**Background**

Survey and site-inspection firms buy small aircraft through dealers, and want to fly them beyond the range of a hand-held radio. We need a cellular-connected quadcopter drone that carries their sensor, streams a forward view over the phone network, and can still be stopped by a safety pilot on a separate radio. We expect to build 100 a year.

**Goals**

- Carry a 0.65 kg payload and hover with it for half an hour on one charge.
- Weigh 4.35 kg ready to fly without payload, so that take-off mass stays within the operators' 5 kg limit.
- Give full thrust of at least 1.8 times the take-off weight, for gusts.
- Park, with nothing taken off, inside a case 680 mm square and 330 mm high.
- Survive a level landing at 2 m/s with payload. Normal touchdown is 0.5 m/s.
- Let the forward camera be set by hand from level to 45 degrees down, and hold there.
- Let a dealer change a motor or a leg with hand tools.

**Constraints**

- Battery: the dealers' six-cell pack, 22.2 V and 16 Ah, 180 by 74 by 65 mm, 1.88 kg, with an XT90 plug. It is changed in the field.
- Payloads bolt on from below with four M3 screws at 74 by 92 mm.
- Dry weather, air up to 35 °C.
- Cost aim: 4,500 US dollars an aircraft in parts and labour, with no tooling that one year's build can't repay.
- The maker is a small drone workshop that builds airframes and circuit boards and buys in its propulsion and avionics. It stocks no carbon fibre, and all assembly is by hand.

# The design

**What flight and landing ask**

1. **Weight.** The budget is 4.35 kg plus payload. My pieces add up to 4.88 kg, or 5.53 kg with payload. I size everything at 5.64 kg, which leaves 2 % in hand. Hover then takes 5.64 × 9.81 / 4 = 13.8 N from each rotor.
2. **Hard landing.** Each leg stops 1.41 kg from 2 m/s. With an estimated 29 N/mm at the foot, the force is 2 × √(29,000 × 1.41), about 405 N. This load, not flight, sizes the legs, the tray and the bottom plate.

**Large rotors in a 680 mm case**

3. **19 inch propellers.** Hover draws about 22 A, so 80 % of the pack lasts 16 × 0.8 / 22 h, or 35 minutes. Power rises roughly as diameter falls: 15 inch propellers would draw 28 A and last 27 minutes, which is too short.
4. **The blades fold, the arms don't.** The motors stand 380 mm from the centre on arms at 90 degrees, which leaves 54 mm between discs. Rigid blades, even turned square to their arms, would span 879 mm each way. With the blades folded inward the aircraft parks in about 606 mm square, so hinged arms would add play and parts for nothing. In hover about 250 N (18 g × 356² × 0.11 m) pulls each blade straight, against some 0.02 N m of pivot friction.
5. **Direct drive.** Each 330 rpm/V outrunner is rated at 0.45 N m, with 0.75 at peak. Hover needs about 0.3 N m at 3,400 rpm; full thrust, 28 N at 4,900 rpm, needs 0.61. A reducer would gain nothing. Two 4 × 11 × 4 mm bearings carry the shaft, and a clip below holds it against the thrust.

**Arms that also carry the leads**

6. **Carbon tube, 20 mm outside and 16 mm inside.** The shop stocks none, so it is bought in, cut and drilled. Aluminium arms would weigh 4 × (83 − 54) g = 0.12 kg more and bend further. Full thrust gives 28 N × 228.5 mm / 464 mm³ = 14 MPa at the clamp, so stiffness sets the wall. A flat arm run out from the bottom plate, 39 by 2 mm, has a second moment of area of 26 mm⁴ against the tube's 4,600, so even in carbon it would bend over 170 times as far.
7. **Arm roots.** A milled block between the plates takes 48.5 mm of tube, up to a shoulder with a 15 mm mouth that keeps the leads off the sawn edge. A cap with four screws clamps the tube. Two M2.5 screws end inside its wall and stop it twisting without crossing the leads.
8. **Motor mounts.** Two pairs of 7075 half clamps grip the tube. The upper halves are tapped: the clamp is screwed from below and the motor's plate from above. A motor therefore comes off with the clamp still tight. The speed controller hangs below, in the propeller's wash.

**Hanging the battery**

9. **The pack goes under the body.** On top it would take the satellite receiver's view of the sky. Between the plates it would force them over 65 mm apart, where the electronics need 30. It lies on a tray on four posts, between two end stops, under three straps. The 11 mm above it lets it be lifted over an 8 mm stop.
10. **G10 where the battery hangs, phenolic elsewhere.** I estimate 256 MPa in the tray and 200 in the bottom plate in the hard landing. G10 bears about 340, phenolic about 130. The other plates stay in the cheaper phenolic.
11. **The legs are the springs.** Each is a 12 by 10 mm tube of 7075, splayed 30 degrees. At the socket's mouth the stress is 405 N × 193 mm × sin 30° / 88 mm³ = 445 MPa, against a yield of about 500. The printed socket sees 44 N m / 1,640 mm³ = 27 MPa, against about 48, so a cheap tube bends before the socket breaks.

**Links, heat and a clean compass**

12. **Power.** The XT90 plug is the isolator. A made board carries a 100 A fuse, against 70 A at full thrust, a current sensor, four motor outlets, each with a 30 A blade fuse, and two 5 V converters. Of these, only the outlets and their fuses are drawn. Behind the 100 A fuse alone, a shorted arm lead could burn. Its own fuse carries the motor's rated 26 A peak, and opens within 5 s at 60 A, while the 1.3 mm² lead warms by about (60 / 1.3)² × 0.006 × 5 = 64 K.
13. **Links.** A second made board holds the cellular module, with two aerials on the slanted ends of the tail wall. The safety pilot's aerial stands 31 mm, a quarter wave, off one leg.
14. **Compass.** The receiver sits on top of the cover. The two battery leads run side by side on the bottom plate, so that their fields largely cancel.
15. **Cooling.** A 25 mm fan in the right wall blows through the bay. Computer and modem have fans of their own.
16. **Autopilot.** Four damping balls of 0.5 N/mm under 70 g give 27 Hz, about half the rotors' 57 Hz in hover.
17. **Camera tilt.** Two squeezed sponge washers give an estimated 0.1 N m. The 24 g camera needs under 0.003, so no motor is fitted.

**How each family is made**

- Plates, tray and shelf: routed from 2 mm sheet, all flat, with rounded inside corners.
- Arm blocks, caps and half clamps: milled from solid aluminium.
- Arm tubes: carbon, bought in cut and drilled to the drawing.
- Leg tubes: sawn from drawn tube.
- Tray posts: turned from hexagon bar.
- Battery pad: cut from rubber sheet.
- The two circuit boards: FR4, made in the workshop.
- Cover, walls, bracket, sockets, stops and aerial holder: printed in PA12 powder. Nine moulds could not be repaid by 100 aircraft.
- Bought: motors, balanced propellers, speed controllers, autopilot, receivers, computer, modem, camera, battery and fasteners.

**Order of assembly and service**

1. Screw arm blocks, standoffs and tray posts to the bottom plate, then fit the boards.
2. Fit camera, battery inlet, aerial sockets, switch and fan to their walls, and drop the walls over the standoffs.
3. Build each arm aside with its motor, controller and harness. The harness leaves the tube through a 12 mm port, which its plug passes.
4. Slide the arms in to their shoulders, set the lower pin screws and plug them in.
5. Close the top plate and fit the caps, autopilot and cover.
6. Fit legs, tray, aerials and propellers, and the battery last.

For service, five screws from above and the phase plug free a motor on its plate. One clamp screw frees a leg; on the rear left one, two cable ties that hold the safety pilot's aerial must be cut as well.

**Check against the brief**

- Mass of 4.35 kg: missed. That figure stays in the specification as the budget; the pieces add up to 4.88 kg, and 5.53 kg with payload breaks the 5 kg limit. This is partly the price of aluminium and glass laminate. The 0.53 kg must come out, and has to be worked out in lighter motors and milled parts, at a higher price. That is half of what these weigh now (0.60 and about 0.46 kg), so a new weight sum must show that it can be saved with 22 N still from each rotor (1.8 × 5 × 9.81 / 4). Neither this saving nor the further lift of the arms' bending modes, described at the end, is in the model that follows, and both hold up its release.
- Payload of 0.65 kg on M3 at 74 by 92 mm: the pattern is met; flight at full payload is over the mass limit.
- Thrust: 4 × 28 / 55.3 = 2.0 times the weight, even at 5.64 kg; to be tested.
- Half an hour's hover: 35 minutes by calculation; to be tested.
- Case: met, at about 606 mm square and 293 mm high.
- Landing at 2 m/s: not shown. On four legs, bending and the push along the tube (405 N × cos 30° / 35 mm² = 10 MPa) make 455 MPa of about 500, and that rests on the estimated 29 N/mm. A leg's stiffness in its socket must first be measured, and the tube's wall thickened if it is higher; a drop test follows. On two legs first, the tubes yield at about 1.6 m/s.
- Camera, level to 45 degrees: range met; holding friction to be tested.
- Motor and leg changed with hand tools: met.
- Battery: a pack of exactly 180 mm fits the 181 mm between the stops, and the inlet, and comes out over the rear stop. Soft packs can vary by more than 1 mm, so the dealers must be asked for the greatest length, and the stops set to it.
- Cellular and safety links: fitted; range to be tested.
- Air at 35 °C: the modules should reach about 74 °C, which has yet to be set against their makers' limits; to be tested. The vents make this a dry-weather aircraft.
- Cost: not costed; parts and labour must be priced against the 4,500 dollars before release. Printing without moulds, stock tube, flat plates and phenolic serve it; the carbon arms add to it.

Two weak spots remain. I estimate the arms' first bending modes at 64 to 69 Hz, above the 57 Hz of hover, so the rotors pass through them in a climb; blade balance matters. Aluminium arms would have them at 58 to 63 Hz. The carbon tube is 1.4 times as stiff (90 GPa × 4,640 mm⁴ against 69 GPa × 4,300 mm⁴), but gives only some 60 % of an arm's bending, so the modes rise by a tenth. A cracked arm could drop the aircraft on someone, so the lighter motors and milled parts must be worked out to lift these modes clear of hover, and a tethered run through all speeds must prove the arms. The pack has no cut-off, because that could drop the aircraft; in its place, the autopilot lands at 20.4 V. An outlet fuse that opened without a fault could drop it too. Full thrust takes about 19 A from a low pack (1,560 W / 4 / 20.4 V), well under 30 A, and the tethered run must show that the fuses hold it in a warm bay.

design.py (build123d, millimetres) builds the pieces and their assembly, and ends with product, the parts list, where each made piece names the folder of its shop programs. Its other words: bodies: what moves as one, the first standing still; joins: how the copies of a body hold; joints: a tree, each at 0 in the pose drawn; holds_by: the pair that keeps a setting, or hand, or load; stops: copies that meet at the end of a range; cables: drawn only; order: each copy with the way it comes from, and how far; show: about six seconds of the product at work; yearly: how many are made in a year; spec: the ratings, loads, sizes and flows of such a product; drives: what moves each axis; tools: tool points with their payload; balances: it walks, flies, swims or balances. Part 1 of 3:

FILE: design.py
"""Cellular-connected X quadcopter with folding 19 inch propellers. The nose points to -x."""
import math
from functools import cache

from build123d import *


# ---- Frame
TOP = 240  # top face of the body above the floor
PLATE_T = 2
CARRIER_STOCK = "G10 laminate"
GAP = 30  # between the two body plates
CEILING = TOP - PLATE_T
DECK = CEILING - GAP
BELLY = DECK - PLATE_T
ARM_Z = DECK + GAP / 2
BODY_X, WAIST_Y, LOBE_R, LOBE_W = 123.5, 63, 119, 39
PLATE_CORNER, WINDOW_CORNER = 2, 5
CORNER_POST, WAIST_POST = (117, 42), (35.5, 53)
LOBE_SCREW_R, LOBE_SCREW_Y = 113, 12.5
CABLE_WINDOW_X, CABLE_WINDOW = 59, (18, 44)  # under the cover
DECK_WINDOW_AT, DECK_WINDOW = (76, 19), (34, 22)  # cooling air leaves here; the battery leads lie on the strip between them
POWER_WINDOW = (38, 38)  # under the power board
M3_HOLE, M25_HOLE, M2_HOLE, PIN_HOLE, NUT_HOLE = 3.4, 2.9, 2.2, 2.7, 4.2
M3_WASHER = (3.2, 7, 0.5)
INSERT_D, INSERT_L, INSERT_BOSS = 4, 4, (9, 6)  # heat-set M3 inserts in the printed pieces
STANDOFF_AF = 5
LABEL_X, LABEL = 111, (11, 60, 0.2)

# ---- Arms: rear right, front right, front left, rear left
ARM_NAMES = ("rear right", "front right", "front left", "rear left")
ARM_ANGLES = (45, 135, 225, 315)
MOTOR_R = 380
TUBE_STOCK = "carbon fibre"  # bought cut and drilled, at least 90 GPa along the tube
ARM_D, ARM_BORE = 20, 20.15  # the block takes tube of up to 20.1, and the cap holds it down
ARM_ID = 16  # stiffness sets this wall, and the aircraft's mass limits it
ARM_ROOT, ARM_L, ARM_MOUTH = 103, 301, 15  # the tube stops on a shoulder in the block, whose smaller mouth keeps the leads off the sawn edge
LEAD_PORT_R, LEAD_PORT_D, LEAD_PORT_BORE = 314, 12, 8  # the harness enters from below: its XT30 plug passes the bare hole, and its grommet follows
DOWEL_R, DOWEL, DOWEL_HOLE, DOWEL_DRILL = 106.5, (3, 6), 3.1, (2.8, 5.5)  # two dowels aim each block on the bottom plate
CAP_R, CAP_L, CAP_SCREWS, SPLIT = 135.5, 32, (19, 29), 0.5
CAP_SINK_D, CAP_SINK, CAP_CORNER = 6, 3.2, 1
BLOCK_ROOT, BLOCK_STEP, BLOCK_BEVEL, BLOCK_TAP, BLOCK_DRILL = 101, 119.2, 7, 7.5, 8.5
RELIEF, RELIEF_R, RELIEF_FLOOR = (11, 35), 3.5, 2  # lightening pocket between the two saddles
EDGE_BREAK, LEAD_IN = 0.3, 0.5

# ---- Motor mounts
MOUNT_SCREWS, MOUNT_EAR = (36, 44), 4.5
MOUNT_TIP, MOUNT_TAIL, MOUNT_TAIL_W, MOUNT_PIN_X = 37, 50, 28, -37
SHAFT_OPENING = 9
SADDLE_T, SADDLE_H, SADDLE_L = 6, 12.5, 51  # half clamps under the motor plate
SADDLE_NOTCH_Y, SADDLE_NOTCH_W, SADDLE_WEB = 15.5, 6, 4
SADDLE_SPLIT = 0.2  # the screws close it, which limits the squeeze on tube and saddle
MOUNT_PIN_D, MOUNT_PIN_HOLE = 6, 6.1  # a threaded spacer passes through the tube, from plate to plate
MOUNT_FACE = SADDLE_H + PLATE_T
ESC, ESC_X, ESC_PLUG_Z = (48, 25, 12), -4, -9  # 40 A speed controller with a socket at each end
ESC_SCREWS = [(0, 9), (0, -9)]  # driven from below, so that it comes off alone

# ---- Motor: outrunner 4014, 18 slots and 24 magnets
MOTOR_D, MOTOR_H, MOTOR_PCD, SHAFT_D, SHAFT_STUD = 46.4, 29, 25, 4, 4  # base: four M3 on a 25 mm circle
BASE_D, BASE_T, STEM_D, STEM_H = 34, 4, 16, 21.5
STATOR_D, STATOR_Z, STACK, SLOTS, POLES, TOOTH_W = 40, 7, 14, 18, 24, 2
COIL_R, COIL_W, COIL_END = (12, 18.5), (3.7, 5.4), 2.5
AIR_GAP, MAGNET_T, BELL_SKIRT, BELL_TOP, BELL_WEB, SEAT_D = 0.3, 1.4, 5.5, 27.5, 2, 21
BELL_WINDOW, BELL_SPOKES, SPOKE_W = (12.5, 20.5), 6, 3
BEARING, BEARING_Z = (4, 11, 4), (1.5, STEM_H - 4)  # size 694
CLIP_D, CLIP_T, CLIP_GROOVE = 7, 0.6, 3.2

# ---- Propeller: bought complete and balanced, in pairs of both hands
PIVOT_X, BLADE_L = 23, 218.5
HUB_SCREW_X, HUB_W, HUB_END_R = 7.5, 16, 5.5  # propeller seat: two M3, 15 apart, round a 4 mm pilot
HUB_BASE_T, HUB_TOP_T, HUB_BOSS_W, HUB_BOSS_R = 5.5, 4, 12, 1
HUB_RECESS, HUB_RECESS_DEEP, HUB_SINK = (34, 10), 1, 2
ROOT_R, ROOT_HEEL_R, ROOT_T, ROOT_L, ROOT_END_W, ROOT_BORE = 8, 7.6, 4.5, 30, 10, 5.2
# From below: wave washer, steel shim, blade, PTFE washer. The blade is pressed up, the way its thrust presses it.
WASHER, SHIM, WAVE_T, WAVE_GAP = (5.3, 10, 1), (5.05, 10, 0.5), 0.15, 0.7
SLEEVE_D, SLEEVE_BORE, SLEEVE_EDGE = 5, 3.2, 0.2
HUB_GAP = WAVE_GAP + SHIM[2] + ROOT_T + WASHER[2]
BLADE_Z = HUB_BASE_T + WAVE_GAP + SHIM[2] + ROOT_T / 2
FOLD = 92.5  # from spread to the stop on the hub's boss
HUB_ANGLES = (103, 91, 91, 97)
ROOT_CORNER, TRAILING_LAND, CAMBER = 2.5, 0.7, 0.04
# distance from the pivot, leading edge, trailing edge, thickness, blade angle, drop; 6.5 inch pitch outboard
BLADE_ROWS = [(4, 6.5, 6.5, 2.6, 0, 0), (9, 8.2, 8.2, 2.8, 3, 0), (15, 10.2, 10.3, 3, 9, 0.3), (23, 11.2, 13, 3.3, 15, 0.7),
              (31, 11.7, 17, 3.6, 20, 1), (38, 12, 21.8, 3.8, 21.5, 1), (44, 12, 24, 3.8, 21, 1), (52, 12, 23.3, 3.7, 19, 0.9),
              (97, 11.7, 19, 3.1, 12.5, 0.4), (157, 11.3, 13.2, 2.3, 8.5, 0), (203, 11, 8.8, 1.8, 6.5, 0), (211, 9.3, 8, 1.7, 6.3, 0),
              (BLADE_L, 4.5, 7.3, 1.5, 6, 0)]
BLADE_STATIONS = 44

# ---- Legs
LEG_SPLAY, LEG_D, LEG_ID, LEG_L = 30, 12, 10, 210
# The tubes are the landing springs; in too hard a landing a tube bends before its socket breaks
LEG_STOCK = "aluminium 7075-T6"
FOOT_R, FOOT_D, FOOT_L, FOOT_SEAT, FOOT_GRIP, FOOT_CORE = 6, 16, 38, 14, 0.6, 6
LEG_REACH = (DECK - FOOT_R) / math.cos(math.radians(LEG_SPLAY))  # from the arm block to the centre of the foot's ball
SOCKET_T, SOCKET_L, SOCKET_PLAY = 10, 40, 0.2  # the leg stands on the floor of the bore
SOCKET_DEEP, SOCKET_W, SOCKET_SHIFT = 28, 21, 1.5  # an oval barrel: deep the way a landing bends it, narrow between the screws, thickest outward
SOCKET_ROOT_R, SOCKET_SPOT_D = 4, 7.5  # the barrel blends into the flange, which is spot-faced for the screws' collars
SOCKET_FLANGE, SOCKET_CORNER = (CAP_L, LOBE_W), 3
PINCH_X, PINCH_DOWN, PINCH_W, PINCH_SLIT = -15.5, 34, 11, (1.5, 20)  # a screw across the slit clamps the leg; it lies on the side that a landing doesn't load

# ---- Walls between the plates
WALL_T, WALL_INSET, WALL_PLAY, WING_R = 2.5, 2, 0.3, 88
WALL_RIB = 6  # along the upper and lower edge, from standoff to standoff
LUG_HOLE, LUG_D, PANEL_PLAY = 6.4, 10, 0.3
END_WALL_SCREW, SIDE_WALL_SCREW = (115.5, 19), (4.5, 55)  # they draw each wall down on the bottom plate
VENT, VENT_Y = (3, 18), (26, 32)
GROMMET_X, GROMMET_HOLE, GROMMET_PANEL, GROMMET_SEAT_D, SWITCH_X, SWITCH_D = 15, 8, 1.5, 14, 1, 12
INTAKE_X, GRILLE_W, GRILLE_PITCH, GRILLE_SLOTS = -14, 3.4, 4.6, (12, 20, 22, 20, 12)  # the intake fan, in the right wall

# ---- Cover and satellite receiver
COVER_L, COVER_W, COVER_H, COVER_LEAN, COVER_T, COVER_EDGE = 175, 97, 36, 9, 2, 3
COVER_SCREW, COVER_SINK_D, COVER_SEAT, COVER_BOSS_D = 43.5, 5.2, 4, 9
COVER_PEG_X, COVER_PEG_D = -81, 2.8  # the cover seats one way only, with the compass facing forward
PUCK_X, PUCK_D, PUCK_H, PUCK_SEAM, PUCK_CROWN_D, PUCK_T = 36.5, 78, 17, 5, 38, 1.5
PUCK_SCREW_R, PUCK_LEAD_X, PUCK_LEAD_HOLE = 26, 20, 9
LIGHT_Y, LIGHT = 33.5, (12, 8)
FIX_LAMP_AT, FIX_LAMP_D = (-10, -12), 3

# ---- Camera
CAMERA_X, CAMERA_W, CAMERA_H, CAMERA_FRONT, CAMERA_BACK, CAMERA_TILT = -143, 34, 24, 11, 8.5, 45
LENS_D, CHEEK_T, CHEEK_R, BRACKET_SCREW_Y, CAMERA_LEAD_HOLE = 13, 3, 7, 11, 9
CAMERA_SLEEVE, CHEEK_HOLE = (3.2, 5, 4), 5.3  # the pivot screws are tightened on these sleeves, whose length sets the squeeze
FRICTION_WASHER = (5, 12, 1.5)  # sponge rubber, squeezed by a third: about 12 N a side, 0.1 N m, 7 N at a fingertip
CAMERA_GAP = CAMERA_SLEEVE[2] - CHEEK_T
FORK_W = CAMERA_W + 2 * CAMERA_GAP

# ---- Aerials and plugs
AERIAL_Y, AERIAL_KNEE, AERIAL_D, AERIAL_L, AERIAL_SWIVEL = 37, 154, 10.5, 105, 16
SMA_D, SMA_PITCH, SMA_HOLE, SMA_AF, SMA_L = 6.35, 0.706, 6.7, 8, 11  # SMA bulkhead socket, 1/4-36
SMA_MATE = 5.5  # the aerial's plug goes this far over the socket and is tightened on its end face, clear of the panel nut
AERIAL_SEAT = SMA_L - SMA_MATE
XT90, XT90_NOSE, XT90_PINS, XT90_SCREW_Y = (24, 12), (19, 8, 12), 11, 16.5  # XT90 battery plug
XT90_KEY, XT30_KEY = 3, 0.8  # on XT plugs the bevelled side is minus; here it lies at +y
PLUG_GRIP = 0.04
DIPOLE_D, DIPOLE_L, DIPOLE_CLEAR = 4, 40, 31  # the radio receiver's aerial stands a quarter wave off the rear left leg
HOLDER_DOWN, HOLDER_TURN, HOLDER_W, HOLDER_WEB, HOLDER_SLEEVE = 120, 40, 10, 3, (4.2, 8)
HOLDER_FOOT_D, HOLDER_FOOT_L, TIE_PITCH, TIE = 4, 30, 20, (2.5, 1)
DIPOLE_Y = -(LEG_D + DIPOLE_D) / 2 - DIPOLE_CLEAR
LINK_PLUG_L, LINK_SOCKET_L, LINK_SECTION = 8, 11, (7, 9)  # in the modem's USB lead, where a laptop can take the computer's place
XT30_R, XT30_MOUTH, XT30_W, XT30_PINS, MR30_W, MR30_PINS = 33, 8, 10, 5, 12, 3.5  # XT30 and three-pole MR30 plugs
PLUG_L, PLUG_H, PLUG_NOSE, PLUG_WALL = 14, 5.2, 6, 0.8

# ---- Battery
BATTERY, BATTERY_X = (180, 74, 65), 7
TRAY, TRAY_POST, TRAY_POST_AF, TRAY_POST_L, TRAY_POST_TAP, TRAY_POST_DRILL = (206, 104), (80, 46), 7, 77, 8, 9.5
TRAY_CORNER, TRAY_WINDOW = 12, (36, 52)
PAYLOAD_HOLES, PAYLOAD_LIFT = (74, 92), 8  # four M3 posts keep a payload clear of the straps
PAD, PAD_CORNER = (176, 68, 1), 6
STOP, STOP_WALL, STOP_SCREW_Y, STOP_PLAY = (9, 50, 8), 3, 20, 0.5  # one at each end of the pack, which is lifted over the rear one
STOP_X = (BATTERY[0] + STOP[0]) / 2 + STOP_PLAY
STRAP_W, STRAP_T, STRAP_PITCH, STRAP_SLOT, STRAP_TAIL = 20, 1.5, 60, (22, 4), 83
TRAY_Z = BELLY - TRAY_POST_L - PLATE_T
BATTERY_Z = TRAY_Z + PLATE_T + PAD[2]

# ---- Electronics
PCB_T, PCB_M3_HOLE, PCB_M25_HOLE, TAPE_T = 1.6, 3.2, 2.7, 1
POWER_BOARD, POWER_CORNER_R, POWER_HOLES, POWER_LIFT = 74, 41, 45, 8  # M3 holes on a 45 mm square
LEAD_HOLE, XT30_HOLE = 4.4, 1.9
OUTLET_FUSE, FUSE_AT = (16, 7, 16), (9.5, 5)  # one for each arm, in the middle of the power board, where no lead crosses
POWER_PORTS = {"plus": (31, -10), "minus": (31, 10), "autopilot": (-10.5, 30), "computer": (-29, -10), "modem": (10, -29)}
MODEM_X, MODEM_BOARD, MODEM_HOLES, BOARD_LIFT = 73, (50, 88), (42, 80), 6
MODEM_NOTCH, NOTCH_CORNER = (16, 18), 2  # the battery leads rise through it to the inlet
STANDOFF_STUD, STANDOFF_TAP = 6, 4.5  # the studs point up and locate the boards, so that only button heads lie over the battery
MODEM_PORTS = {"usb": (-9, 37), "supply": (12.5, -39.5), "modem fan": (18, 14), "intake fan": (18, 22)}
M2_CARD, M2_AT, M2_LIFT = (30, 52, 0.8), (-8, 20), 2.5  # M.2 3052, key B; M2_AT is the middle of the card's contact edge
M2_PITCH, M2_MIDDLE_PIN, M2_KEY_PINS, M2_KEY = 0.25, 38, range(12, 20), (1.2, 3.5)  # seen from above with the edge at +y, pin 1 and key B lie at +x
M2_KEY_X = (M2_MIDDLE_PIN - (M2_KEY_PINS[0] + M2_KEY_PINS[-1]) / 2) * M2_PITCH
M2_PEGS = [(1.1, (10, -1.75)), (1.6, (-10, -1.75))]  # holes for the socket's two pegs
M2_NOTCH, M2_SEAT_D, M2_COLLAR = 3.5, 5.5, (3.4, 0.6)  # the card's end lies on a shouldered spacer, under a wafer head
# Cooling: the intake fan keeps the bay 12 K over the outside air, and each cooler keeps its module 27 K over the bay
COMPUTER_SINK, MODEM_SINK, MODEM_SINK_Y = (40, 6), (25, 5), -22
COMPUTER_FAN, MODEM_FAN, INTAKE_FAN = (30, 7), (25, 7), (25, 10)
FAN_PITCH, FAN_HOLE, FAN_RIM, FAN_HUB, FAN_STRUT, FAN_BLADES = 0.8, 2.8, 1.2, 0.55, 1.8, 7  # pitch of the holes and hub as shares of the side
COMPUTER_X, COMPUTER, COMPUTER_HOLES = -77, (65, 56), (58, 49)  # M2.5 holes at 58 x 49
AUTOPILOT, DAMPERS = (85, 44, 13), (60, 56)
DAMPER_D, DAMPER_H, DAMPER_WALL, DAMPER_NECK, DAMPER_LIP = 12, 10, 1, 6, (9, 1.5)  # four hollow balls of 0.5 N/mm under 70 g: 27 Hz, half the rotors' speed in hover
RECEIVER, RECEIVER_R, BUZZER, BUZZER_R = (12, 24, 4), 92, (20, 6), 86
SHELF_EAR, SHELF_WAIST, SHELF_NOTCH = 5.5, 46, (44, 20)
SHELF_Z = TOP + DAMPER_H
AUTOPILOT_Z = SHELF_Z + PLATE_T + TAPE_T
POWER_Z, BOARD_Z = DECK + POWER_LIFT, DECK + BOARD_LIFT

UP = (Align.CENTER, Align.CENTER, Align.MIN)
DOWN = (Align.CENTER, Align.CENTER, Align.MAX)
ALONG = (Align.MIN, Align.CENTER, Align.CENTER)
ROOT2 = math.sqrt(2)


def four(x, y):
    return [(x, y), (-x, y), (-x, -y), (x, -y)]


def grid(size):
    return four(size[0] / 2, size[1] / 2)


def polar(r, angle, across=0):
    a = math.radians(angle)
    return r * math.cos(a) - across * math.sin(a), r * math.sin(a) + across * math.cos(a)


FRAME_POSTS = four(*CORNER_POST) + four(*WAIST_POST)
LOBE_SCREWS = [polar(LOBE_SCREW_R, a, side * LOBE_SCREW_Y) for a in ARM_ANGLES for side in (1, -1)]
LOBE_DOWELS = [polar(DOWEL_R, a, side * LOBE_SCREW_Y) for a in ARM_ANGLES for side in (1, -1)]
LOBE_PINS = [polar(LOBE_SCREW_R, a) for a in ARM_ANGLES]
MOTOR_SCREWS = [polar(MOTOR_PCD / 2, a) for a in (45, 135, 225, 315)]
MOUNT_BOLTS = grid(MOUNT_SCREWS) + [(MOUNT_PIN_X, 0)]
POWER_SCREWS = [polar(POWER_HOLES / ROOT2, a) for a in (0, 90, 180, 270)]
BOARD_POSTS = [(COMPUTER_X + x, y) for x, y in grid(COMPUTER_HOLES)] + [(MODEM_X + x, y) for x, y in grid(MODEM_HOLES)]
PUCK_SCREWS = [polar(PUCK_SCREW_R, a) for a in (60, 180, 300)]
WALL_SCREWS = four(*END_WALL_SCREW) + [SIDE_WALL_SCREW, (-SIDE_WALL_SCREW[0], -SIDE_WALL_SCREW[1])]
STOP_SCREWS = [(BATTERY_X + x, y) for x, y in four(STOP_X, STOP_SCREW_Y)]
INTAKE_SCREWS = grid([FAN_PITCH * INTAKE_FAN[0]] * 2)[::2]
STRAP_XS = [BATTERY_X + k * STRAP_PITCH for k in (-1, 0, 1)]
M2_SCREW = (M2_AT[0], M2_AT[1] - M2_CARD[1])
WALL_X, WALL_Y, WALL_R = BODY_X - WALL_INSET, WAIST_Y - WALL_INSET, LOBE_R - WALL_INSET
WALL_H = GAP - WALL_PLAY
ESC_INLET, ESC_OUTLET = Pos(ESC_X - ESC[0] / 2, 0, ESC_PLUG_Z) * Rot(0, 180, 0), Pos(ESC_X + ESC[0] / 2, 0, ESC_PLUG_Z)
OUTLET_MOUTH = Pos(XT30_MOUTH, 0, PLUG_H / 2)

# Holes of the flat pieces: diameter and places
BODY_HOLES = [(M3_HOLE, FRAME_POSTS + LOBE_SCREWS), (M25_HOLE, LOBE_PINS)]
TOP_HOLES = BODY_HOLES + [(DAMPER_NECK, grid(DAMPERS)), (NUT_HOLE, four(COVER_SCREW, COVER_SCREW)), (M3_HOLE, [(COVER_PEG_X, 0)])]
BOTTOM_HOLES = BODY_HOLES + [(M3_HOLE, POWER_SCREWS + four(*TRAY_POST) + WALL_SCREWS), (M25_HOLE, BOARD_POSTS), (DOWEL_HOLE, LOBE_DOWELS)]
MOUNT_HOLES = [(M3_HOLE, MOUNT_BOLTS + MOTOR_SCREWS), (NUT_HOLE, ESC_SCREWS), (SHAFT_OPENING, [(0, 0)])]
TRAY_HOLES = [(M3_HOLE, four(*TRAY_POST) + grid(PAYLOAD_HOLES) + STOP_SCREWS)]
SHELF_HOLES = [(DAMPER_NECK, grid(DAMPERS))]
TOP_WINDOWS = [(CABLE_WINDOW, [(CABLE_WINDOW_X, 0), (-CABLE_WINDOW_X, 0)])]
BOTTOM_WINDOWS = [(DECK_WINDOW, four(*DECK_WINDOW_AT)), (POWER_WINDOW, [(0, 0)])]


# ---------------------------------------------------------------- flat pieces
def body_outline(inset=0):
    """An octagon with a notch in each side, which leaves a lobe for each arm."""
    x, y, r, t = BODY_X - inset, WAIST_Y - inset, LOBE_R - inset, LOBE_W / 2 - inset
    quarter = [(x, r * ROOT2 - x), polar(r, 45, t), (y - t * ROOT2, y)]
    half = quarter + [(-u, v) for u, v in reversed(quarter)]
    with BuildSketch() as outline:
        Polygon(*half, *[(-u, -v) for u, v in half], align=None)
    return outline.sketch


def body_plate_outline(windows):
    with BuildSketch() as outline:
        add(body_outline())
        fillet(outline.vertices(), PLATE_CORNER)
        for size, places in windows:
            with Locations(*places):
                RectangleRounded(*size, WINDOW_CORNER, mode=Mode.SUBTRACT)
    return outline.sketch


def flat_piece(outline, holes):
    with BuildPart() as plate:
        extrude(outline, amount=PLATE_T, dir=(0, 0, 1))
        for d, places in holes:
            with Locations(*places):
                Hole(d / 2)
    return plate.part


def make_top_plate():
    return flat_piece(body_plate_outline(TOP_WINDOWS), TOP_HOLES)


def make_bottom_plate():
    return flat_piece(body_plate_outline(BOTTOM_WINDOWS), BOTTOM_HOLES)


def mount_outline():
    x, y = MOUNT_SCREWS[0] / 2, MOUNT_SCREWS[1] / 2
    tail = (MOUNT_EAR - MOUNT_TAIL, MOUNT_TAIL_W / 2 - MOUNT_EAR)
    with BuildSketch() as outline:
        Polygon((MOUNT_TIP - MOUNT_EAR, 0), (x, y), (-x, y), tail, (tail[0], -tail[1]), (-x, -y), (x, -y), align=None)
        offset(amount=MOUNT_EAR)
    return outline.sketch


def make_mount_plate():
    """Carries the motor above the tube; a second one carries the speed controller below it."""
    return flat_piece(mount_outline(), MOUNT_HOLES)


def tray_outline():
    with BuildSketch() as outline:
        with Locations((BATTERY_X, 0)):
            RectangleRounded(*TRAY, TRAY_CORNER)
        with Locations(*[(x, side * (BATTERY[1] + STRAP_SLOT[1]) / 2) for x in STRAP_XS for side in (1, -1)]):
            SlotOverall(STRAP_SLOT[0] + STRAP_SLOT[1], STRAP_SLOT[1], mode=Mode.SUBTRACT)
        with Locations(*[(BATTERY_X + side * STRAP_PITCH / 2, 0) for side in (1, -1)]):
            RectangleRounded(*TRAY_WINDOW, WINDOW_CORNER, mode=Mode.SUBTRACT)
    return outline.sketch


def make_battery_tray():
    return flat_piece(tray_outline(), TRAY_HOLES)


def shelf_outline():
    with BuildSketch() as outline:
        RectangleRounded(DAMPERS[0] + 2 * SHELF_EAR, DAMPERS[1] + 2 * SHELF_EAR, SHELF_EAR)
        with GridLocations(0, SHELF_WAIST + SHELF_NOTCH[1], 1, 2):
            RectangleRounded(*SHELF_NOTCH, WINDOW_CORNER, mode=Mode.SUBTRACT)
    return outline.sketch


def make_autopilot_shelf():
    return flat_piece(shelf_outline(), SHELF_HOLES)


def make_battery_pad():
    with BuildPart() as pad:
        with BuildSketch():
            RectangleRounded(*PAD[:2], PAD_CORNER)
        extrude(amount=PAD[2])
    return pad.part


def make_battery_stop():
    """Stands across the tray; the pack bears on its -x face."""
    width, length, height = STOP
    with BuildPart() as stop:
        with BuildSketch():
            RectangleRounded(width, length, 2)
            with Locations((STOP_WALL, 0)):
                RectangleRounded(width, 2 * STOP_SCREW_Y - width - 1, 2, mode=Mode.SUBTRACT)
        extrude(amount=height)
        chamfer(stop.edges().group_by(Axis.Z)[-1], LEAD_IN)
        with GridLocations(0, 2 * STOP_SCREW_Y, 1, 2):
            Hole(INSERT_D / 2)
    return stop.part


# ---------------------------------------------------------------- arms
def block_outline():
    with BuildSketch() as outline:
        with Locations((BLOCK_ROOT - CAP_R, 0)):
            Rectangle(CAP_R + CAP_L / 2 - BLOCK_ROOT, LOBE_W, align=(Align.MIN, Align.CENTER))
        chamfer(outline.vertices().group_by(Axis.X)[0], BLOCK_BEVEL)
        fillet(outline.vertices().group_by(Axis.X)[-1], CAP_CORNER)
    return outline.sketch


def relief_outline():
    with BuildSketch() as outline:
        RectangleRounded(*RELIEF, RELIEF_R)
    return outline.sketch


def make_arm_block():
    """Full height between the plates, and the lower half of the clamp outside them. The tube runs along x."""
    row = LOBE_SCREW_R - CAP_R
    with BuildPart() as block:
        extrude(block_outline(), amount=GAP / 2, both=True)
        with Locations((BLOCK_STEP - CAP_R, 0, -SPLIT / 2)):
            Box(2 * CAP_L, 2 * LOBE_W, GAP, align=(Align.MIN, Align.CENTER, Align.MIN), mode=Mode.SUBTRACT)
        with Locations(Plane.YZ.offset(ARM_ROOT - CAP_R)):
            Cylinder(ARM_BORE / 2, 2 * CAP_L, align=UP, mode=Mode.SUBTRACT)
        with Locations(Plane.YZ.offset(BLOCK_ROOT - CAP_R)):
            Cylinder(ARM_MOUTH / 2, CAP_L, align=UP, mode=Mode.SUBTRACT)
            Cone(ARM_MOUTH / 2 + LEAD_IN, ARM_MOUTH / 2, LEAD_IN, align=UP, mode=Mode.SUBTRACT)
        with Locations(Plane.YZ.offset(CAP_L / 2)):
            Cone(ARM_BORE / 2, ARM_BORE / 2 + LEAD_IN, LEAD_IN, align=DOWN, mode=Mode.SUBTRACT)
        extrude(Pos(0, 0, RELIEF_FLOOR - GAP / 2) * relief_outline(), amount=GAP, mode=Mode.SUBTRACT)
        with Locations(*grid(CAP_SCREWS)):
            Hole(3 / 2)  # M3 right through: the cap above, the leg socket below
        with Locations((row, 0)):
            Hole(2.5 / 2)  # M2.5 above and below: each screw ends inside the tube's wall and keeps it from twisting
        with Locations(*[(DOWEL_R - CAP_R, y, -GAP / 2) for y in (LOBE_SCREW_Y, -LOBE_SCREW_Y)]):
            Cylinder(DOWEL[0] / 2, DOWEL[1] - PLATE_T, align=UP, mode=Mode.SUBTRACT)  # H7
            Cylinder(DOWEL_DRILL[0] / 2, DOWEL_DRILL[1], align=UP, mode=Mode.SUBTRACT)
        for face in (Plane.XY.offset(GAP / 2), Plane.XY.offset(-GAP / 2).reverse()):
            with Locations(*[Plane((row, y, face.origin.Z), z_dir=face.z_dir) for y in (LOBE_SCREW_Y, -LOBE_SCREW_Y)]):
                Cylinder(3 / 2, BLOCK_TAP, align=DOWN, mode=Mode.SUBTRACT)  # M3 for the plates
                Cylinder(2.5 / 2, BLOCK_DRILL, align=DOWN, mode=Mode.SUBTRACT)
    return block.part


def cap_outline():
    with BuildSketch() as outline:
        RectangleRounded(CAP_L, LOBE_W, CAP_CORNER)
    return outline.sketch


def make_clamp_cap():
    top = TOP - ARM_Z
    with BuildPart() as cap:
        extrude(Pos(0, 0, SPLIT / 2) * cap_outline(), amount=top - SPLIT / 2)
        chamfer(cap.edges().group_by(Axis.Z)[-1], EDGE_BREAK)
        Cylinder(ARM_D / 2, 2 * CAP_L, rotation=(0, 90, 0), mode=Mode.SUBTRACT)
        extrude(relief_outline(), amount=top - RELIEF_FLOOR, mode=Mode.SUBTRACT)
        with Locations(*[(x, y, top) for x, y in grid(CAP_SCREWS)]):
            CounterBoreHole(M3_HOLE / 2, CAP_SINK_D / 2, CAP_SINK)
    return cap.part


def make_arm_tube():
    """Along x, from its inner end."""
    with BuildPart() as tube:
        with BuildSketch(Plane.YZ):
            Circle(ARM_D / 2)
            Circle(ARM_ID / 2, mode=Mode.SUBTRACT)
        extrude(amount=ARM_L)
        with Locations((LOBE_SCREW_R - ARM_ROOT, 0)):
            Hole(PIN_HOLE / 2)
        with Locations((MOTOR_R + MOUNT_PIN_X - ARM_ROOT, 0)):
            Hole(MOUNT_PIN_HOLE / 2)
        with Locations((LEAD_PORT_R - ARM_ROOT, 0)):
            Cylinder(LEAD_PORT_D / 2, ARM_D, align=DOWN, mode=Mode.SUBTRACT)
    return tube.part


def saddle_outline():
    with BuildSketch() as outline:
        with Locations((0, SADDLE_SPLIT / 2)):
            Rectangle(SADDLE_L, SADDLE_H - SADDLE_SPLIT / 2, align=(Align.CENTER, Align.MIN))
        Circle(ARM_D / 2, mode=Mode.SUBTRACT)
        with Locations((SADDLE_NOTCH_Y, 0), (-SADDLE_NOTCH_Y, 0)):
            SlotOverall(2 * (SADDLE_H - SADDLE_WEB), SADDLE_NOTCH_W, rotation=90, mode=Mode.SUBTRACT)
    return outline.sketch


def saddle(hole):
    """Half clamp of a motor mount: the tube runs along z, the plate lies on its +y face."""
    with BuildPart() as half:
        extrude(saddle_outline(), amount=SADDLE_T / 2, both=True)
        with Locations((MOUNT_SCREWS[1] / 2, 0), (-MOUNT_SCREWS[1] / 2, 0)):
            Cylinder(hole / 2, 3 * SADDLE_H, rotation=(90, 0, 0), mode=Mode.SUBTRACT)
    return half.part


def make_tube_saddle():
    """The lower half."""
    return saddle(M3_HOLE)


def make_motor_saddle():
    """The upper half, M3 right through: the clamp is screwed from below and the motor's plate from above, so a motor comes off with the clamp left tight."""
    return saddle(3)


# ---------------------------------------------------------------- propellers
def hub_outline():
    """A lens with round ends: two flank arcs that touch both end circles."""
    rise = HUB_W / 2 - HUB_END_R
    flank = (PIVOT_X ** 2 + rise ** 2) / (2 * rise)
    x, y = PIVOT_X * (1 + HUB_END_R / flank), HUB_END_R * (flank - rise) / flank
    with BuildSketch() as outline:
        with BuildLine():
            for s in (1, -1):
                ThreePointArc((s * x, s * y), (0, s * HUB_W / 2), (-s * x, s * y))
                ThreePointArc((s * x, -s * y), (s * (PIVOT_X + HUB_END_R), 0), (s * x, s * y))
        make_face()
    return outline.sketch


def hub_boss_outline():
    """The boss's corners stop the flank of each blade root when it is folded."""
    past = math.radians(FOLD - 90)
    half = PIVOT_X + HUB_BOSS_R - (ROOT_R + HUB_BOSS_R + (HUB_BOSS_W / 2 - HUB_BOSS_R) * math.sin(past)) / math.cos(past)
    with BuildSketch() as outline:
        RectangleRounded(2 * half, HUB_BOSS_W, HUB_BOSS_R)
    return outline.sketch


def make_hub_base():
    with BuildPart() as hub:
        extrude(hub_outline(), amount=HUB_BASE_T, dir=(0, 0, 1))
        extrude(hub_boss_outline(), amount=HUB_BASE_T + HUB_GAP)
        Hole(SHAFT_D / 2)  # H7, on the motor's pilot
        with GridLocations(2 * HUB_SCREW_X, 0, 2, 1):
            Hole(M3_HOLE / 2)
        with GridLocations(2 * PIVOT_X, 0, 2, 1):
            Hole(3 / 2)  # M3 for the pivot screws
    return hub.part


def hub_recess_outline():
    with BuildSketch() as outline:
        SlotOverall(*HUB_RECESS)
    return outline.sketch


def make_hub_top():
    with BuildPart() as plate:
        extrude(hub_outline(), amount=HUB_TOP_T, dir=(0, 0, 1))
        chamfer(plate.edges().group_by(Axis.Z)[-1], EDGE_BREAK)
        extrude(Pos(0, 0, HUB_TOP_T) * hub_recess_outline(), amount=-HUB_RECESS_DEEP, mode=Mode.SUBTRACT)
        with Locations((HUB_SCREW_X, 0, HUB_TOP_T), (-HUB_SCREW_X, 0, HUB_TOP_T)):
            CounterBoreHole(M3_HOLE / 2, CAP_SINK_D / 2, HUB_SINK)
        with GridLocations(2 * PIVOT_X, 0, 2, 1):
            Hole(SLEEVE_BORE / 2)
    return plate.part


def make_pivot_sleeve():
    with BuildPart() as sleeve:
        Cylinder(SLEEVE_D / 2, HUB_GAP, align=UP)
        chamfer(sleeve.edges().filter_by(GeomType.CIRCLE), SLEEVE_EDGE)
        Hole(SLEEVE_BORE / 2)
    return sleeve.part


def blade_stations():
    """The blade's rows at even steps, on curves that never overshoot them."""
    rates = [[(v - u) / (b[0] - a[0]) for u, v in zip(a, b)] for a, b in zip(BLADE_ROWS, BLADE_ROWS[1:])]
    slopes = [rates[0], *([2 * p * q / (p + q) if p * q > 0 else 0 for p, q in zip(a, b)] for a, b in zip(rates, rates[1:])), rates[-1]]
    stations = []
    for i in range(BLADE_STATIONS):
        x = BLADE_ROWS[0][0] + (BLADE_L - BLADE_ROWS[0][0]) * i / (BLADE_STATIONS - 1)
        k = max(k for k in range(len(rates)) if BLADE_ROWS[k][0] <= x)
        h = BLADE_ROWS[k + 1][0] - BLADE_ROWS[k][0]
        t = (x - BLADE_ROWS[k][0]) / h
        stations.append([(1 + 2 * t) * (1 - t) ** 2 * a + t * (1 - t) ** 2 * h * p + t * t * (3 - 2 * t) * b + t * t * (t - 1) * h * q
                         for a, b, p, q in zip(BLADE_ROWS[k], BLADE_ROWS[k + 1], slopes[k], slopes[k + 1])])
    return stations


def aerofoil_point(station, s, side):
    """At the share s of the chord: side 1 is the upper face, -1 the lower, 0 the camber line. The leading edge lies at +y."""
    x, lead, trail, thick, angle, drop = station
    y, arch = lead - s * (lead + trail), CAMBER * (lead + trail) * min(x / ROOT_L, 1)
    half = 1.3 * (thick - TRAILING_LAND / 2) * math.sqrt(s) * (1 - s) + s * TRAILING_LAND / 2
    return Vector(x, y, y * math.tan(math.radians(angle)) + arch * (4 * s * (1 - s) - 1) - drop + side * half)


def aerofoil(station):
    steps = range(-8, 9)
    points = [aerofoil_point(station, 1 - math.cos(math.pi * k / 16), math.copysign(1, k)) for k in steps]
    return Wire([Edge.make_spline(points, parameters=list(steps)), Edge.make_line(points[-1], points[0])])


@cache
def make_anticlockwise_blade():
    """Along x from its pivot."""
    foil = Solid.make_loft([aerofoil(station) for station in blade_stations()])
    with BuildPart() as blade:
        with BuildSketch() as root:
            with BuildLine():
                flank = [(0, ROOT_HEEL_R), (ROOT_R / 2 - 0.5, ROOT_R), (ROOT_R, ROOT_R), (ROOT_L, ROOT_END_W / 2)]
                Polyline(*flank, *[(x, -y) for x, y in reversed(flank)])
                ThreePointArc((0, -ROOT_HEEL_R), (-ROOT_HEEL_R, 0), (0, ROOT_HEEL_R))
            make_face()
            fillet(root.vertices().group_by(Axis.X)[-1], ROOT_CORNER)
        extrude(amount=ROOT_T / 2, both=True)
        add(foil)
        Hole(ROOT_BORE / 2)
    return blade.part


def make_clockwise_blade():
    with BuildPart() as blade:
        add(mirror(make_anticlockwise_blade(), Plane.XZ, mode=Mode.PRIVATE))
    return blade.part


# ---------------------------------------------------------------- legs
def make_leg_socket():
    """Its flange lies under the arm block, with z = 0 on top; the barrel leans outward."""
    leg = Plane(Rot(0, -LEG_SPLAY, 0))
    seat, bore, lug = LEG_REACH - FOOT_SEAT - LEG_L, (LEG_D + SOCKET_PLAY) / 2, 2 * (SOCKET_L - PINCH_DOWN)
    with BuildPart() as socket:
        with BuildSketch(leg.offset(-SOCKET_L)):
            with Locations((SOCKET_SHIFT, 0)):
                SlotOverall(SOCKET_DEEP, SOCKET_W)
        extrude(amount=2 * SOCKET_L)
        split(bisect_by=Plane.XY, keep=Keep.BOTTOM)
        with BuildSketch():
            RectangleRounded(*SOCKET_FLANGE, SOCKET_CORNER)
        extrude(amount=-SOCKET_T)
        underside = socket.faces().filter_by(Plane.XY).sort_by(Axis.Z)[0]
        root = underside.edges().filter_by_position(Axis.Y, -SOCKET_W / 2 - 1, SOCKET_W / 2 + 1).sort_by(Axis.X)[1:]
        fillet(root, SOCKET_ROOT_R)
        with BuildSketch(Plane(leg.location * Pos(0, 0, -PINCH_DOWN) * Rot(90, 0, 0))):
            with Locations((PINCH_X - lug / 2 + 1, 0)):
                RectangleRounded(-PINCH_X, lug, 3, align=(Align.MIN, Align.CENTER))
        extrude(amount=PINCH_W / 2, both=True)
        with Locations(leg.offset(-seat)):
            Cylinder(bore, SOCKET_L, align=DOWN, mode=Mode.SUBTRACT)
        with Locations(leg.offset(-SOCKET_L)):
            Cone(bore + 1, bore, 1, align=UP, mode=Mode.SUBTRACT)
            Box(SOCKET_DEEP, *PINCH_SLIT, align=(Align.MAX, Align.CENTER, Align.MIN), mode=Mode.SUBTRACT)
        with Locations(leg.offset(-PINCH_DOWN)):
            with Locations((PINCH_X, 0)):
                Cylinder(M3_HOLE / 2, PINCH_W, rotation=(90, 0, 0), mode=Mode.SUBTRACT)
        with Locations(*grid(CAP_SCREWS)):
            Cylinder(M3_HOLE / 2, SOCKET_T, align=DOWN, mode=Mode.SUBTRACT)
            with Locations((0, 0, -SOCKET_T)):
                Cylinder(SOCKET_SPOT_D / 2, 2 * SOCKET_ROOT_R, align=DOWN, mode=Mode.SUBTRACT)
    return socket.part


def make_leg_tube():
    with BuildPart() as tube:
        Cylinder(LEG_D / 2, LEG_L, align=UP)
        Hole(LEG_ID / 2)
    return tube.part


def make_aerial_holder():
    """The leg runs along z. Two ties hold its foot, and its sleeve holds the dipole."""
    foot_y = -(LEG_D + HOLDER_FOOT_D) / 2
    with BuildPart() as holder:
        with BuildSketch():
            with Locations((0, foot_y + 1)):
                RectangleRounded(HOLDER_W, 2 * HOLDER_FOOT_D, 1)
            with Locations((0, DIPOLE_Y)):
                Rectangle(HOLDER_WEB, foot_y - DIPOLE_Y, align=(Align.CENTER, Align.MIN))
                Circle(HOLDER_SLEEVE[1] / 2)
                Circle(HOLDER_SLEEVE[0] / 2, mode=Mode.SUBTRACT)
        extrude(amount=HOLDER_W / 2, both=True)
        with Locations((0, foot_y + 0.2)):
            Cylinder(HOLDER_FOOT_D / 2 + 0.2, HOLDER_FOOT_L)
        Hole(LEG_D / 2)
    return holder.part


def make_foot():
    """A bought rubber tip that is stretched over the leg's end; its origin is the centre of its ball."""
    bore = (LEG_D - FOOT_GRIP) / 2
    with BuildPart() as foot:
        with BuildSketch(Plane.XZ):
            with BuildLine():
                ThreePointArc((0, -FOOT_R), polar(FOOT_R, -45), (FOOT_R, 0))
                Polyline((FOOT_R, 0), (FOOT_D / 2 - 0.3, FOOT_SEAT), (FOOT_D / 2, FOOT_L), (bore + LEAD_IN, FOOT_L), (bore, FOOT_L - 1),
                         (bore, FOOT_SEAT), (FOOT_CORE / 2, FOOT_SEAT), (FOOT_CORE / 2 - 0.5, 0), (0, -1), (0, -FOOT_R))
            make_face()
        revolve(axis=Axis.Z)
    return foot.part


def make_tray_post():
    with BuildPart() as post:
        Cylinder(TRAY_POST_AF / 2 + 1, TRAY_POST_L, align=UP)
        chamfer(post.edges().filter_by(GeomType.CIRCLE), 1 + EDGE_BREAK)
        with BuildSketch():
            RegularPolygon(TRAY_POST_AF / 2, 6, major_radius=False)
        extrude(amount=TRAY_POST_L, mode=Mode.INTERSECT)
        with Locations((0, 0, 0), (0, 0, TRAY_POST_L - TRAY_POST_TAP)):
            Cylinder(3 / 2, TRAY_POST_TAP, align=UP, mode=Mode.SUBTRACT)  # M3
        with Locations((0, 0, 0), (0, 0, TRAY_POST_L - TRAY_POST_DRILL)):
            Cylinder(2.5 / 2, TRAY_POST_DRILL, align=UP, mode=Mode.SUBTRACT)
    return post.part


# ---------------------------------------------------------------- walls, cover and camera bracket
def wall_blank(keep, lugs, rib_at, rib, bosses):
    """The part of the body's rim that lies in the polygon keep, with a lug round each standoff, a rib along both edges and a boss for each screw."""
    with BuildSketch() as plan:
        add(body_outline(WALL_INSET))
        add(body_outline(WALL_INSET + WALL_T), mode=Mode.SUBTRACT)
        for post, root in lugs:
            SlotCenterPoint(((post[0] + root[0]) / 2, (post[1] + root[1]) / 2), post, LUG_D)
        add(body_outline(WALL_INSET), mode=Mode.INTERSECT)
        Polygon(*keep, align=None, mode=Mode.INTERSECT)
    with BuildPart() as wall:
        extrude(plan.sketch, amount=WALL_H, dir=(0, 0, 1))
        with Locations((*rib_at, 0), (*rib_at, WALL_H - WALL_T)):
            Box(*rib, WALL_T, align=UP)
        with Locations(*[post for post, root in lugs]):
            Hole(LUG_HOLE / 2)
        with Locations(*bosses):
            Cylinder(INSERT_BOSS[0] / 2, INSERT_BOSS[1], align=UP)
            Cylinder(INSERT_D / 2, INSERT_BOSS[1], align=UP, mode=Mode.SUBTRACT)
    return wall.part


def end_wall_blank():
    """Closes the +x end from one arm block to the other."""
    clear = LOBE_W / 2 + LEAD_IN
    keep = [polar(WING_R, -45, clear), polar(CAP_R, -45, clear), (2 * BODY_X, 0), polar(CAP_R, 45, -clear), polar(WING_R, 45, -clear)]
    x, y = CORNER_POST
    rib = (WALL_X - WALL_T - WALL_RIB / 2, 0), (WALL_RIB, 2 * y)
    with BuildPart() as wall:
        add(wall_blank(keep, [((x, s * y), (x + 6, s * (y + 2.5))) for s in (1, -1)], *rib, four(*END_WALL_SCREW)[::3]))
        with BuildSketch(Plane.YZ.offset(WALL_X)):
            with Locations(*[(s * v, GAP / 2) for v in VENT_Y for s in (1, -1)]):
                SlotOverall(VENT[1], VENT[0], rotation=90)
        extrude(amount=-WALL_T, mode=Mode.SUBTRACT)
    return wall.part


def make_nose_wall():
    with BuildPart() as wall:
        add(end_wall_blank())
        with BuildSketch(Plane.YZ.offset(WALL_X)):
            with Locations((0, GAP / 2)):
                Circle(CAMERA_LEAD_HOLE / 2)
                with GridLocations(2 * BRACKET_SCREW_Y, 0, 2, 1):
                    Circle(M3_HOLE / 2)
        extrude(amount=-WALL_T, mode=Mode.SUBTRACT)
    return wall.part


def xt90_outline(play=0):
    """The body of an XT90, with its minus side at +x."""
    with BuildSketch() as outline:
        Rectangle(XT90[0] + 2 * play, XT90[1] + 2 * play)
        chamfer(outline.vertices().group_by(Axis.X)[-1], XT90_KEY)
        fillet(outline.vertices().group_by(Axis.X)[0], 1)
    return outline.sketch


def make_tail_wall():
    cut_out = xt90_outline(PANEL_PLAY)  # takes the inlet one way round only
    with BuildPart() as wall:
        add(end_wall_blank())
        with BuildSketch(Plane.YZ.offset(WALL_X)):
            with Locations((0, GAP / 2)):
                add(cut_out)
                with GridLocations(2 * XT90_SCREW_Y, 0, 2, 1):
                    Circle(M3_HOLE / 2)
        extrude(amount=-WALL_T, mode=Mode.SUBTRACT)
        for s in (1, -1):
            with Locations(Rot(0, 0, 45 * s) * Pos(WALL_R, -s * AERIAL_Y, GAP / 2)):
                Cylinder(SMA_HOLE / 2, 3 * WALL_T, rotation=(0, 90, 0), mode=Mode.SUBTRACT)
    return wall.part


def side_wall(hole_x, hole_d):
    """Closes the waist on the +y side, with a short wing along each lobe."""
    keep = [polar(WING_R, 45), polar(WING_R, 45, LOBE_W), polar(WING_R, 135, -LOBE_W), polar(WING_R, 135), (0, 0)]
    x, y = WAIST_POST
    rib = (0, WALL_Y - WALL_T - WALL_RIB / 2), (2 * x, WALL_RIB)
    with BuildPart() as wall:
        add(wall_blank(keep, [((s * x, y), (s * x, WALL_Y - 1)) for s in (1, -1)], *rib, [SIDE_WALL_SCREW]))
        with Locations((hole_x, WALL_Y, GAP / 2)):
            Cylinder(hole_d / 2, 3 * WALL_T, rotation=(90, 0, 0), mode=Mode.SUBTRACT)
    return wall.part


def make_right_wall():
    blank = side_wall(GROMMET_X, GROMMET_HOLE)
    with BuildPart() as wall:
        add(blank)
        with Locations((GROMMET_X, WALL_Y - WALL_T, GAP / 2)):
            Cylinder(GROMMET_SEAT_D / 2, 2 * (WALL_T - GROMMET_PANEL), rotation=(90, 0, 0), mode=Mode.SUBTRACT)
        inside = Plane((INTAKE_X, WALL_Y - WALL_T, GAP / 2), x_dir=(1, 0, 0), z_dir=(0, -1, 0))
        with BuildSketch(inside):
            Rectangle(*[INTAKE_FAN[0] + 2 * PANEL_PLAY] * 2)
        extrude(amount=INTAKE_FAN[1], mode=Mode.SUBTRACT)  # the fan's seat between the ribs
        with BuildSketch(inside):
            for k, length in enumerate(GRILLE_SLOTS, -(len(GRILLE_SLOTS) // 2)):
                with Locations((k * GRILLE_PITCH, 0)):
                    SlotOverall(length, GRILLE_W, rotation=90)
            with Locations(*INTAKE_SCREWS):
                Circle(M25_HOLE / 2)
        extrude(amount=-WALL_T, mode=Mode.SUBTRACT)
    return wall.part


def make_left_wall():
    return side_wall(-SWITCH_X, SWITCH_D + PANEL_PLAY)


def cover_body(wall):
    height = COVER_H - wall
    with BuildPart() as body:
        for z in (0, height):
            inset = 2 * (wall + COVER_LEAN * z / COVER_H)
            with BuildSketch(Plane.XY.offset(z)):
                SlotOverall(COVER_L - inset, COVER_W - inset)
        loft(ruled=True)
        fillet(body.edges().group_by(Axis.Z)[-1], COVER_EDGE - wall)
    return body.part

def make_cover():
    outside, inside = cover_body(0), cover_body(COVER_T)
    screws = four(COVER_SCREW, COVER_SCREW)
    with BuildPart() as room:
        add(inside)
        with Locations(*screws, (COVER_PEG_X - 1, 0)):
            Cylinder(COVER_BOSS_D / 2, COVER_H, align=UP, mode=Mode.SUBTRACT)
    with BuildPart() as cover:
        add(outside)
        add(room.part, mode=Mode.SUBTRACT)
        with Locations((COVER_PEG_X, 0)):
            Cylinder(COVER_PEG_D / 2, PLATE_T, align=DOWN)
        chamfer(cover.edges().group_by(Axis.Z)[0], LEAD_IN)
        with Locations(*[(x, y, COVER_H) for x, y in screws]):
            CounterBoreHole(M25_HOLE / 2, COVER_SINK_D / 2, COVER_H - COVER_SEAT)
        with Locations((PUCK_X, 0, COVER_H)):
            with Locations(*PUCK_SCREWS):
                Hole(M25_HOLE / 2, COVER_T)
            with Locations((PUCK_LEAD_X, 0)):
                Hole(PUCK_LEAD_HOLE / 2, COVER_T)
    return cover.part


def make_camera_bracket():
    """A fork round the camera's pivot (y). The floor under the camera stops it level, and at full tilt."""
    back, low = -WALL_X - CAMERA_X, -CAMERA_H / 2 - CHEEK_T
    bar = CAMERA_H / 2 * math.tan(math.radians(CAMERA_TILT / 2))
    with BuildPart() as bracket:
        with BuildSketch(Plane.XZ) as side:
            Polygon((back, low), (back, CAMERA_H / 2), (bar, CAMERA_H / 2), (-CHEEK_R, CHEEK_R - 2), (-CHEEK_R, 2 - CHEEK_R), (bar - 2, low), align=None)
            fillet(side.vertices().group_by(Axis.X)[0], 4)
        extrude(amount=FORK_W / 2 + CHEEK_T, both=True)
        with BuildSketch(Plane.XZ):
            with Locations((back - CHEEK_T, 0)):
                Rectangle(2 * back, 2 * CAMERA_H, align=(Align.MAX, Align.CENTER))
            with Locations((bar, low)):
                Rectangle(back - bar, CHEEK_T, align=(Align.MIN, Align.MIN), mode=Mode.SUBTRACT)
        extrude(amount=FORK_W / 2, both=True, mode=Mode.SUBTRACT)
        Cylinder(CHEEK_HOLE / 2, 2 * CAMERA_W, rotation=(90, 0, 0), mode=Mode.SUBTRACT)
        with BuildSketch(Plane.YZ.offset(back)):
            Circle(CAMERA_LEAD_HOLE / 2)
            with GridLocations(2 * BRACKET_SCREW_Y, 0, 2, 1):
                Circle(M3_HOLE / 2)
        extrude(amount=-CHEEK_T, mode=Mode.SUBTRACT)
    return bracket.part


# ---------------------------------------------------------------- circuit boards
def power_board_corners():
    a, b = POWER_BOARD / 2, POWER_CORNER_R * ROOT2 - POWER_BOARD / 2
    return [polar(a, turn, across) for turn in (0, 90, 180, 270) for across in (-b, b)]


def power_board_outline():
    with BuildSketch() as outline:
        Polygon(*power_board_corners(), align=None)
    return outline.sketch


def make_power_board():
    outline = power_board_outline()
    with BuildPart() as board:
        with BuildSketch():
            add(outline)
            with Locations(*POWER_SCREWS):
                Circle(PCB_M3_HOLE / 2, mode=Mode.SUBTRACT)
            with Locations(POWER_PORTS["plus"], POWER_PORTS["minus"]):
                Circle(LEAD_HOLE / 2, mode=Mode.SUBTRACT)
            with Locations(*[polar(XT30_R, a, side * XT30_PINS / 2) for a in ARM_ANGLES for side in (1, -1)]):
                Circle(XT30_HOLE / 2, mode=Mode.SUBTRACT)
        extrude(amount=PCB_T)
    return board.part


def modem_board_outline():
    with BuildSketch() as outline:
        Rectangle(*MODEM_BOARD)
        with Locations((MODEM_BOARD[0] / 2, 0)):
            RectangleRounded(2 * MODEM_NOTCH[0], MODEM_NOTCH[1], NOTCH_CORNER, mode=Mode.SUBTRACT)
    return outline.sketch


def make_modem_board():
    outline = modem_board_outline()
    with BuildPart() as board:
        with BuildSketch():
            add(outline)
            with Locations(*grid(MODEM_HOLES)):
                Circle(PCB_M25_HOLE / 2, mode=Mode.SUBTRACT)
            with Locations(M2_SCREW):
                Circle(M2_HOLE / 2, mode=Mode.SUBTRACT)
            for d, (x, y) in M2_PEGS:
                with Locations((M2_AT[0] + x, M2_AT[1] + y)):
                    Circle(d / 2, mode=Mode.SUBTRACT)
        extrude(amount=PCB_T)
    return board.part


# ---------------------------------------------------------------- the bought motor
def make_motor_base():
    with BuildPart() as base:
        Cylinder(BASE_D / 2, BASE_T, align=UP)
        Cylinder(STEM_D / 2, STEM_H, align=UP)
        Hole(BEARING[1] / 2 - 0.7)
        Cylinder(BEARING[1] / 2, BEARING_Z[0] + BEARING[2], align=UP, mode=Mode.SUBTRACT)
        with Locations((0, 0, STEM_H)):
            Cylinder(BEARING[1] / 2, BEARING[2], align=DOWN, mode=Mode.SUBTRACT)
        with Locations(*MOTOR_SCREWS):
            Hole(3 / 2)
        with PolarLocations(MOTOR_PCD / 2, 4):
            Hole(2.8)  # cooling air
    return base.part


def make_motor_stator():
    with BuildPart() as stator:
        with BuildSketch(Plane.XY.offset(STATOR_Z)):
            Circle(STATOR_D / 2)
            Circle(COIL_R[1] + 0.3, mode=Mode.SUBTRACT)
            with PolarLocations(STATOR_D / 2, SLOTS, 180 / SLOTS):
                Rectangle(4, 1.6, mode=Mode.SUBTRACT)  # slot openings between the pole shoes
            with PolarLocations(STATOR_D * 3 / 8, SLOTS):
                Rectangle(STATOR_D / 4 - 1, TOOTH_W)
            Circle(COIL_R[0] - 0.3)
            Circle(STEM_D / 2, mode=Mode.SUBTRACT)
        extrude(amount=STACK)
    return stator.part


def make_motor_coils():
    middle = STATOR_Z + STACK / 2
    with BuildPart() as coil:
        for r, w in zip(COIL_R, COIL_W):
            with BuildSketch(Plane.YZ.offset(r)):
                with Locations((0, middle)):
                    SlotOverall(STACK + 2 * COIL_END, w, rotation=90)
        loft(ruled=True)
        with Locations((0, 0, middle)):
            Box(STATOR_D, TOOTH_W, STACK, mode=Mode.SUBTRACT)
    with BuildPart() as coils:
        with PolarLocations(0, SLOTS):
            add(coil.part)
        with BuildSketch(Plane.XY.offset(STATOR_Z - 1.5)):  # the links from coil to coil
            Circle(COIL_R[1] - 1)
            Circle(COIL_R[1] - 2, mode=Mode.SUBTRACT)
        extrude(amount=1)
    return coils.part


def make_motor_bell():
    inside, hub = STATOR_D / 2 + AIR_GAP + MAGNET_T, STEM_H + 0.5
    with BuildPart() as bell:
        with BuildSketch(Plane.XZ):
            Polygon((SHAFT_D / 2, STEM_H), (2.8, STEM_H), (2.8, hub), (SEAT_D / 2, hub), (SEAT_D / 2, BELL_TOP - BELL_WEB), (inside, BELL_TOP - BELL_WEB),
                    (inside, BELL_SKIRT), (MOTOR_D / 2, BELL_SKIRT), (MOTOR_D / 2, BELL_TOP - 1), (MOTOR_D / 2 - 1, BELL_TOP),
                    (SEAT_D / 2 + 1, BELL_TOP), (SEAT_D / 2, MOTOR_H), (SHAFT_D / 2, MOTOR_H), align=None)
        revolve(axis=Axis.Z)
        with BuildSketch(Plane.XY.offset(hub)) as windows:
            Circle(BELL_WINDOW[1])
            Circle(BELL_WINDOW[0], mode=Mode.SUBTRACT)
            with PolarLocations(MOTOR_D / 4, BELL_SPOKES):
                Rectangle(MOTOR_D / 2, SPOKE_W, mode=Mode.SUBTRACT)
            fillet(windows.vertices(), 1.5)
        extrude(amount=MOTOR_H, mode=Mode.SUBTRACT)
        with GridLocations(2 * HUB_SCREW_X, 0, 2, 1):
            Hole(3 / 2)
    return bell.part


def make_motor_magnets():
    inside = STATOR_D / 2 + AIR_GAP
    with BuildPart() as magnets:
        with BuildSketch(Plane.XY.offset(STATOR_Z)):
            Circle(inside + MAGNET_T)
            Circle(inside, mode=Mode.SUBTRACT)
            with PolarLocations(inside, POLES):
                Rectangle(2 * MAGNET_T - 0.6, 0.9, mode=Mode.SUBTRACT)
        extrude(amount=STACK)
    return magnets.part


def make_motor_shaft():
    with BuildPart() as shaft:
        Cylinder(SHAFT_D / 2 - 0.01, MOTOR_H + SHAFT_STUD, align=UP)
        chamfer(shaft.edges().filter_by(GeomType.CIRCLE), EDGE_BREAK)
        with BuildSketch(Plane.XY.offset(BEARING_Z[0])):
            Circle(SHAFT_D)
            Circle(CLIP_GROOVE / 2, mode=Mode.SUBTRACT)
        extrude(amount=-CLIP_T, mode=Mode.SUBTRACT)
    return shaft.part


def make_bearing_ring(outer):
    """One ring of a shielded ball bearing; the outer one carries the balls and shields."""
    race = BEARING[0] + 1.8
    return make_ring(race + 0.1, BEARING[1], BEARING[2]) if outer else make_ring(BEARING[0], race, BEARING[2])


# ---------------------------------------------------------------- other bought units
def plug_nose(width, grip):
    with BuildPart() as nose:
        Box(PLUG_NOSE, width - 2 * PLUG_WALL, PLUG_H - 2 * PLUG_WALL + grip, align=ALONG)
        chamfer(nose.edges().filter_by(Axis.X).group_by(Axis.Y)[-1], XT30_KEY + grip / 2)
    return nose.part


def make_speed_controller():
    """Its aluminium case hangs from z = 0, with the fins downward."""
    noses = [ESC_INLET * plug_nose(XT30_W, PLUG_GRIP), ESC_OUTLET * plug_nose(MR30_W, PLUG_GRIP)]
    with BuildPart() as esc:
        with BuildSketch():
            with Locations((ESC_X, 0)):
                RectangleRounded(*ESC[:2], 2)
        extrude(amount=-ESC[2])
        with Locations((ESC_X, 0, -ESC[2])):
            with GridLocations(0, 4, 1, 5):
                Box(ESC[0] - 10, 2, 2, align=UP, mode=Mode.SUBTRACT)
        with Locations(*ESC_SCREWS):
            Cylinder(3, ESC[2], align=DOWN)
            Hole(M25_HOLE / 2)
        add(noses)
    return esc.part


def puck_dome(wall):
    r = PUCK_D / 2 - wall
    with BuildPart() as dome:
        with BuildSketch(Plane.XZ):
            with BuildLine():
                Polyline((PUCK_CROWN_D / 2, PUCK_H - wall), (0, PUCK_H - wall), (0, PUCK_SEAM), (r, PUCK_SEAM), (r, PUCK_SEAM + 2))
                ThreePointArc((r, PUCK_SEAM + 2), (r - 8, PUCK_H - 3.5 - wall), (PUCK_CROWN_D / 2, PUCK_H - wall))
            make_face()
        revolve(axis=Axis.Z)
    return dome.part


def light_window():
    with BuildPart() as window:
        with BuildSketch(Plane.XY.offset(PUCK_SEAM + 2)):
            with Locations((0, LIGHT_Y)):
                RectangleRounded(*LIGHT, 2)
        extrude(amount=PUCK_H)
    return window.part


def make_puck_lid():
    outside, inside, window = puck_dome(0), puck_dome(PUCK_T), light_window()
    with BuildPart() as lid:
        add(outside)
        add(inside, mode=Mode.SUBTRACT)
        with Locations((0, 0, PUCK_H)):
            Torus(PUCK_CROWN_D / 2 - 1, 0.5, mode=Mode.SUBTRACT)  # groove round the crown
        with PolarLocations(0, 2):
            add(window, mode=Mode.SUBTRACT)
        with Locations(FIX_LAMP_AT):
            Hole(FIX_LAMP_D / 2)
    return lid.part


def make_puck_light():
    outside, inside, window = puck_dome(0), puck_dome(PUCK_T), light_window()
    with BuildPart() as light:
        add(outside)
        add(inside, mode=Mode.SUBTRACT)
        add(window, mode=Mode.INTERSECT)
    return light.part


def make_puck_base():
    with BuildPart() as base:
        Cone(PUCK_D / 2 - 3, PUCK_D / 2, PUCK_SEAM, align=UP)
        with Locations((0, 0, PUCK_T)):
            Cylinder(PUCK_D / 2 - 4, PUCK_SEAM, align=UP, mode=Mode.SUBTRACT)
        with Locations(*PUCK_SCREWS):
            Cylinder(3, PUCK_SEAM, align=UP)
            Hole(2.5 / 2)
        with Locations((PUCK_LEAD_X, 0)):
            Hole(2.5)
    return base.part
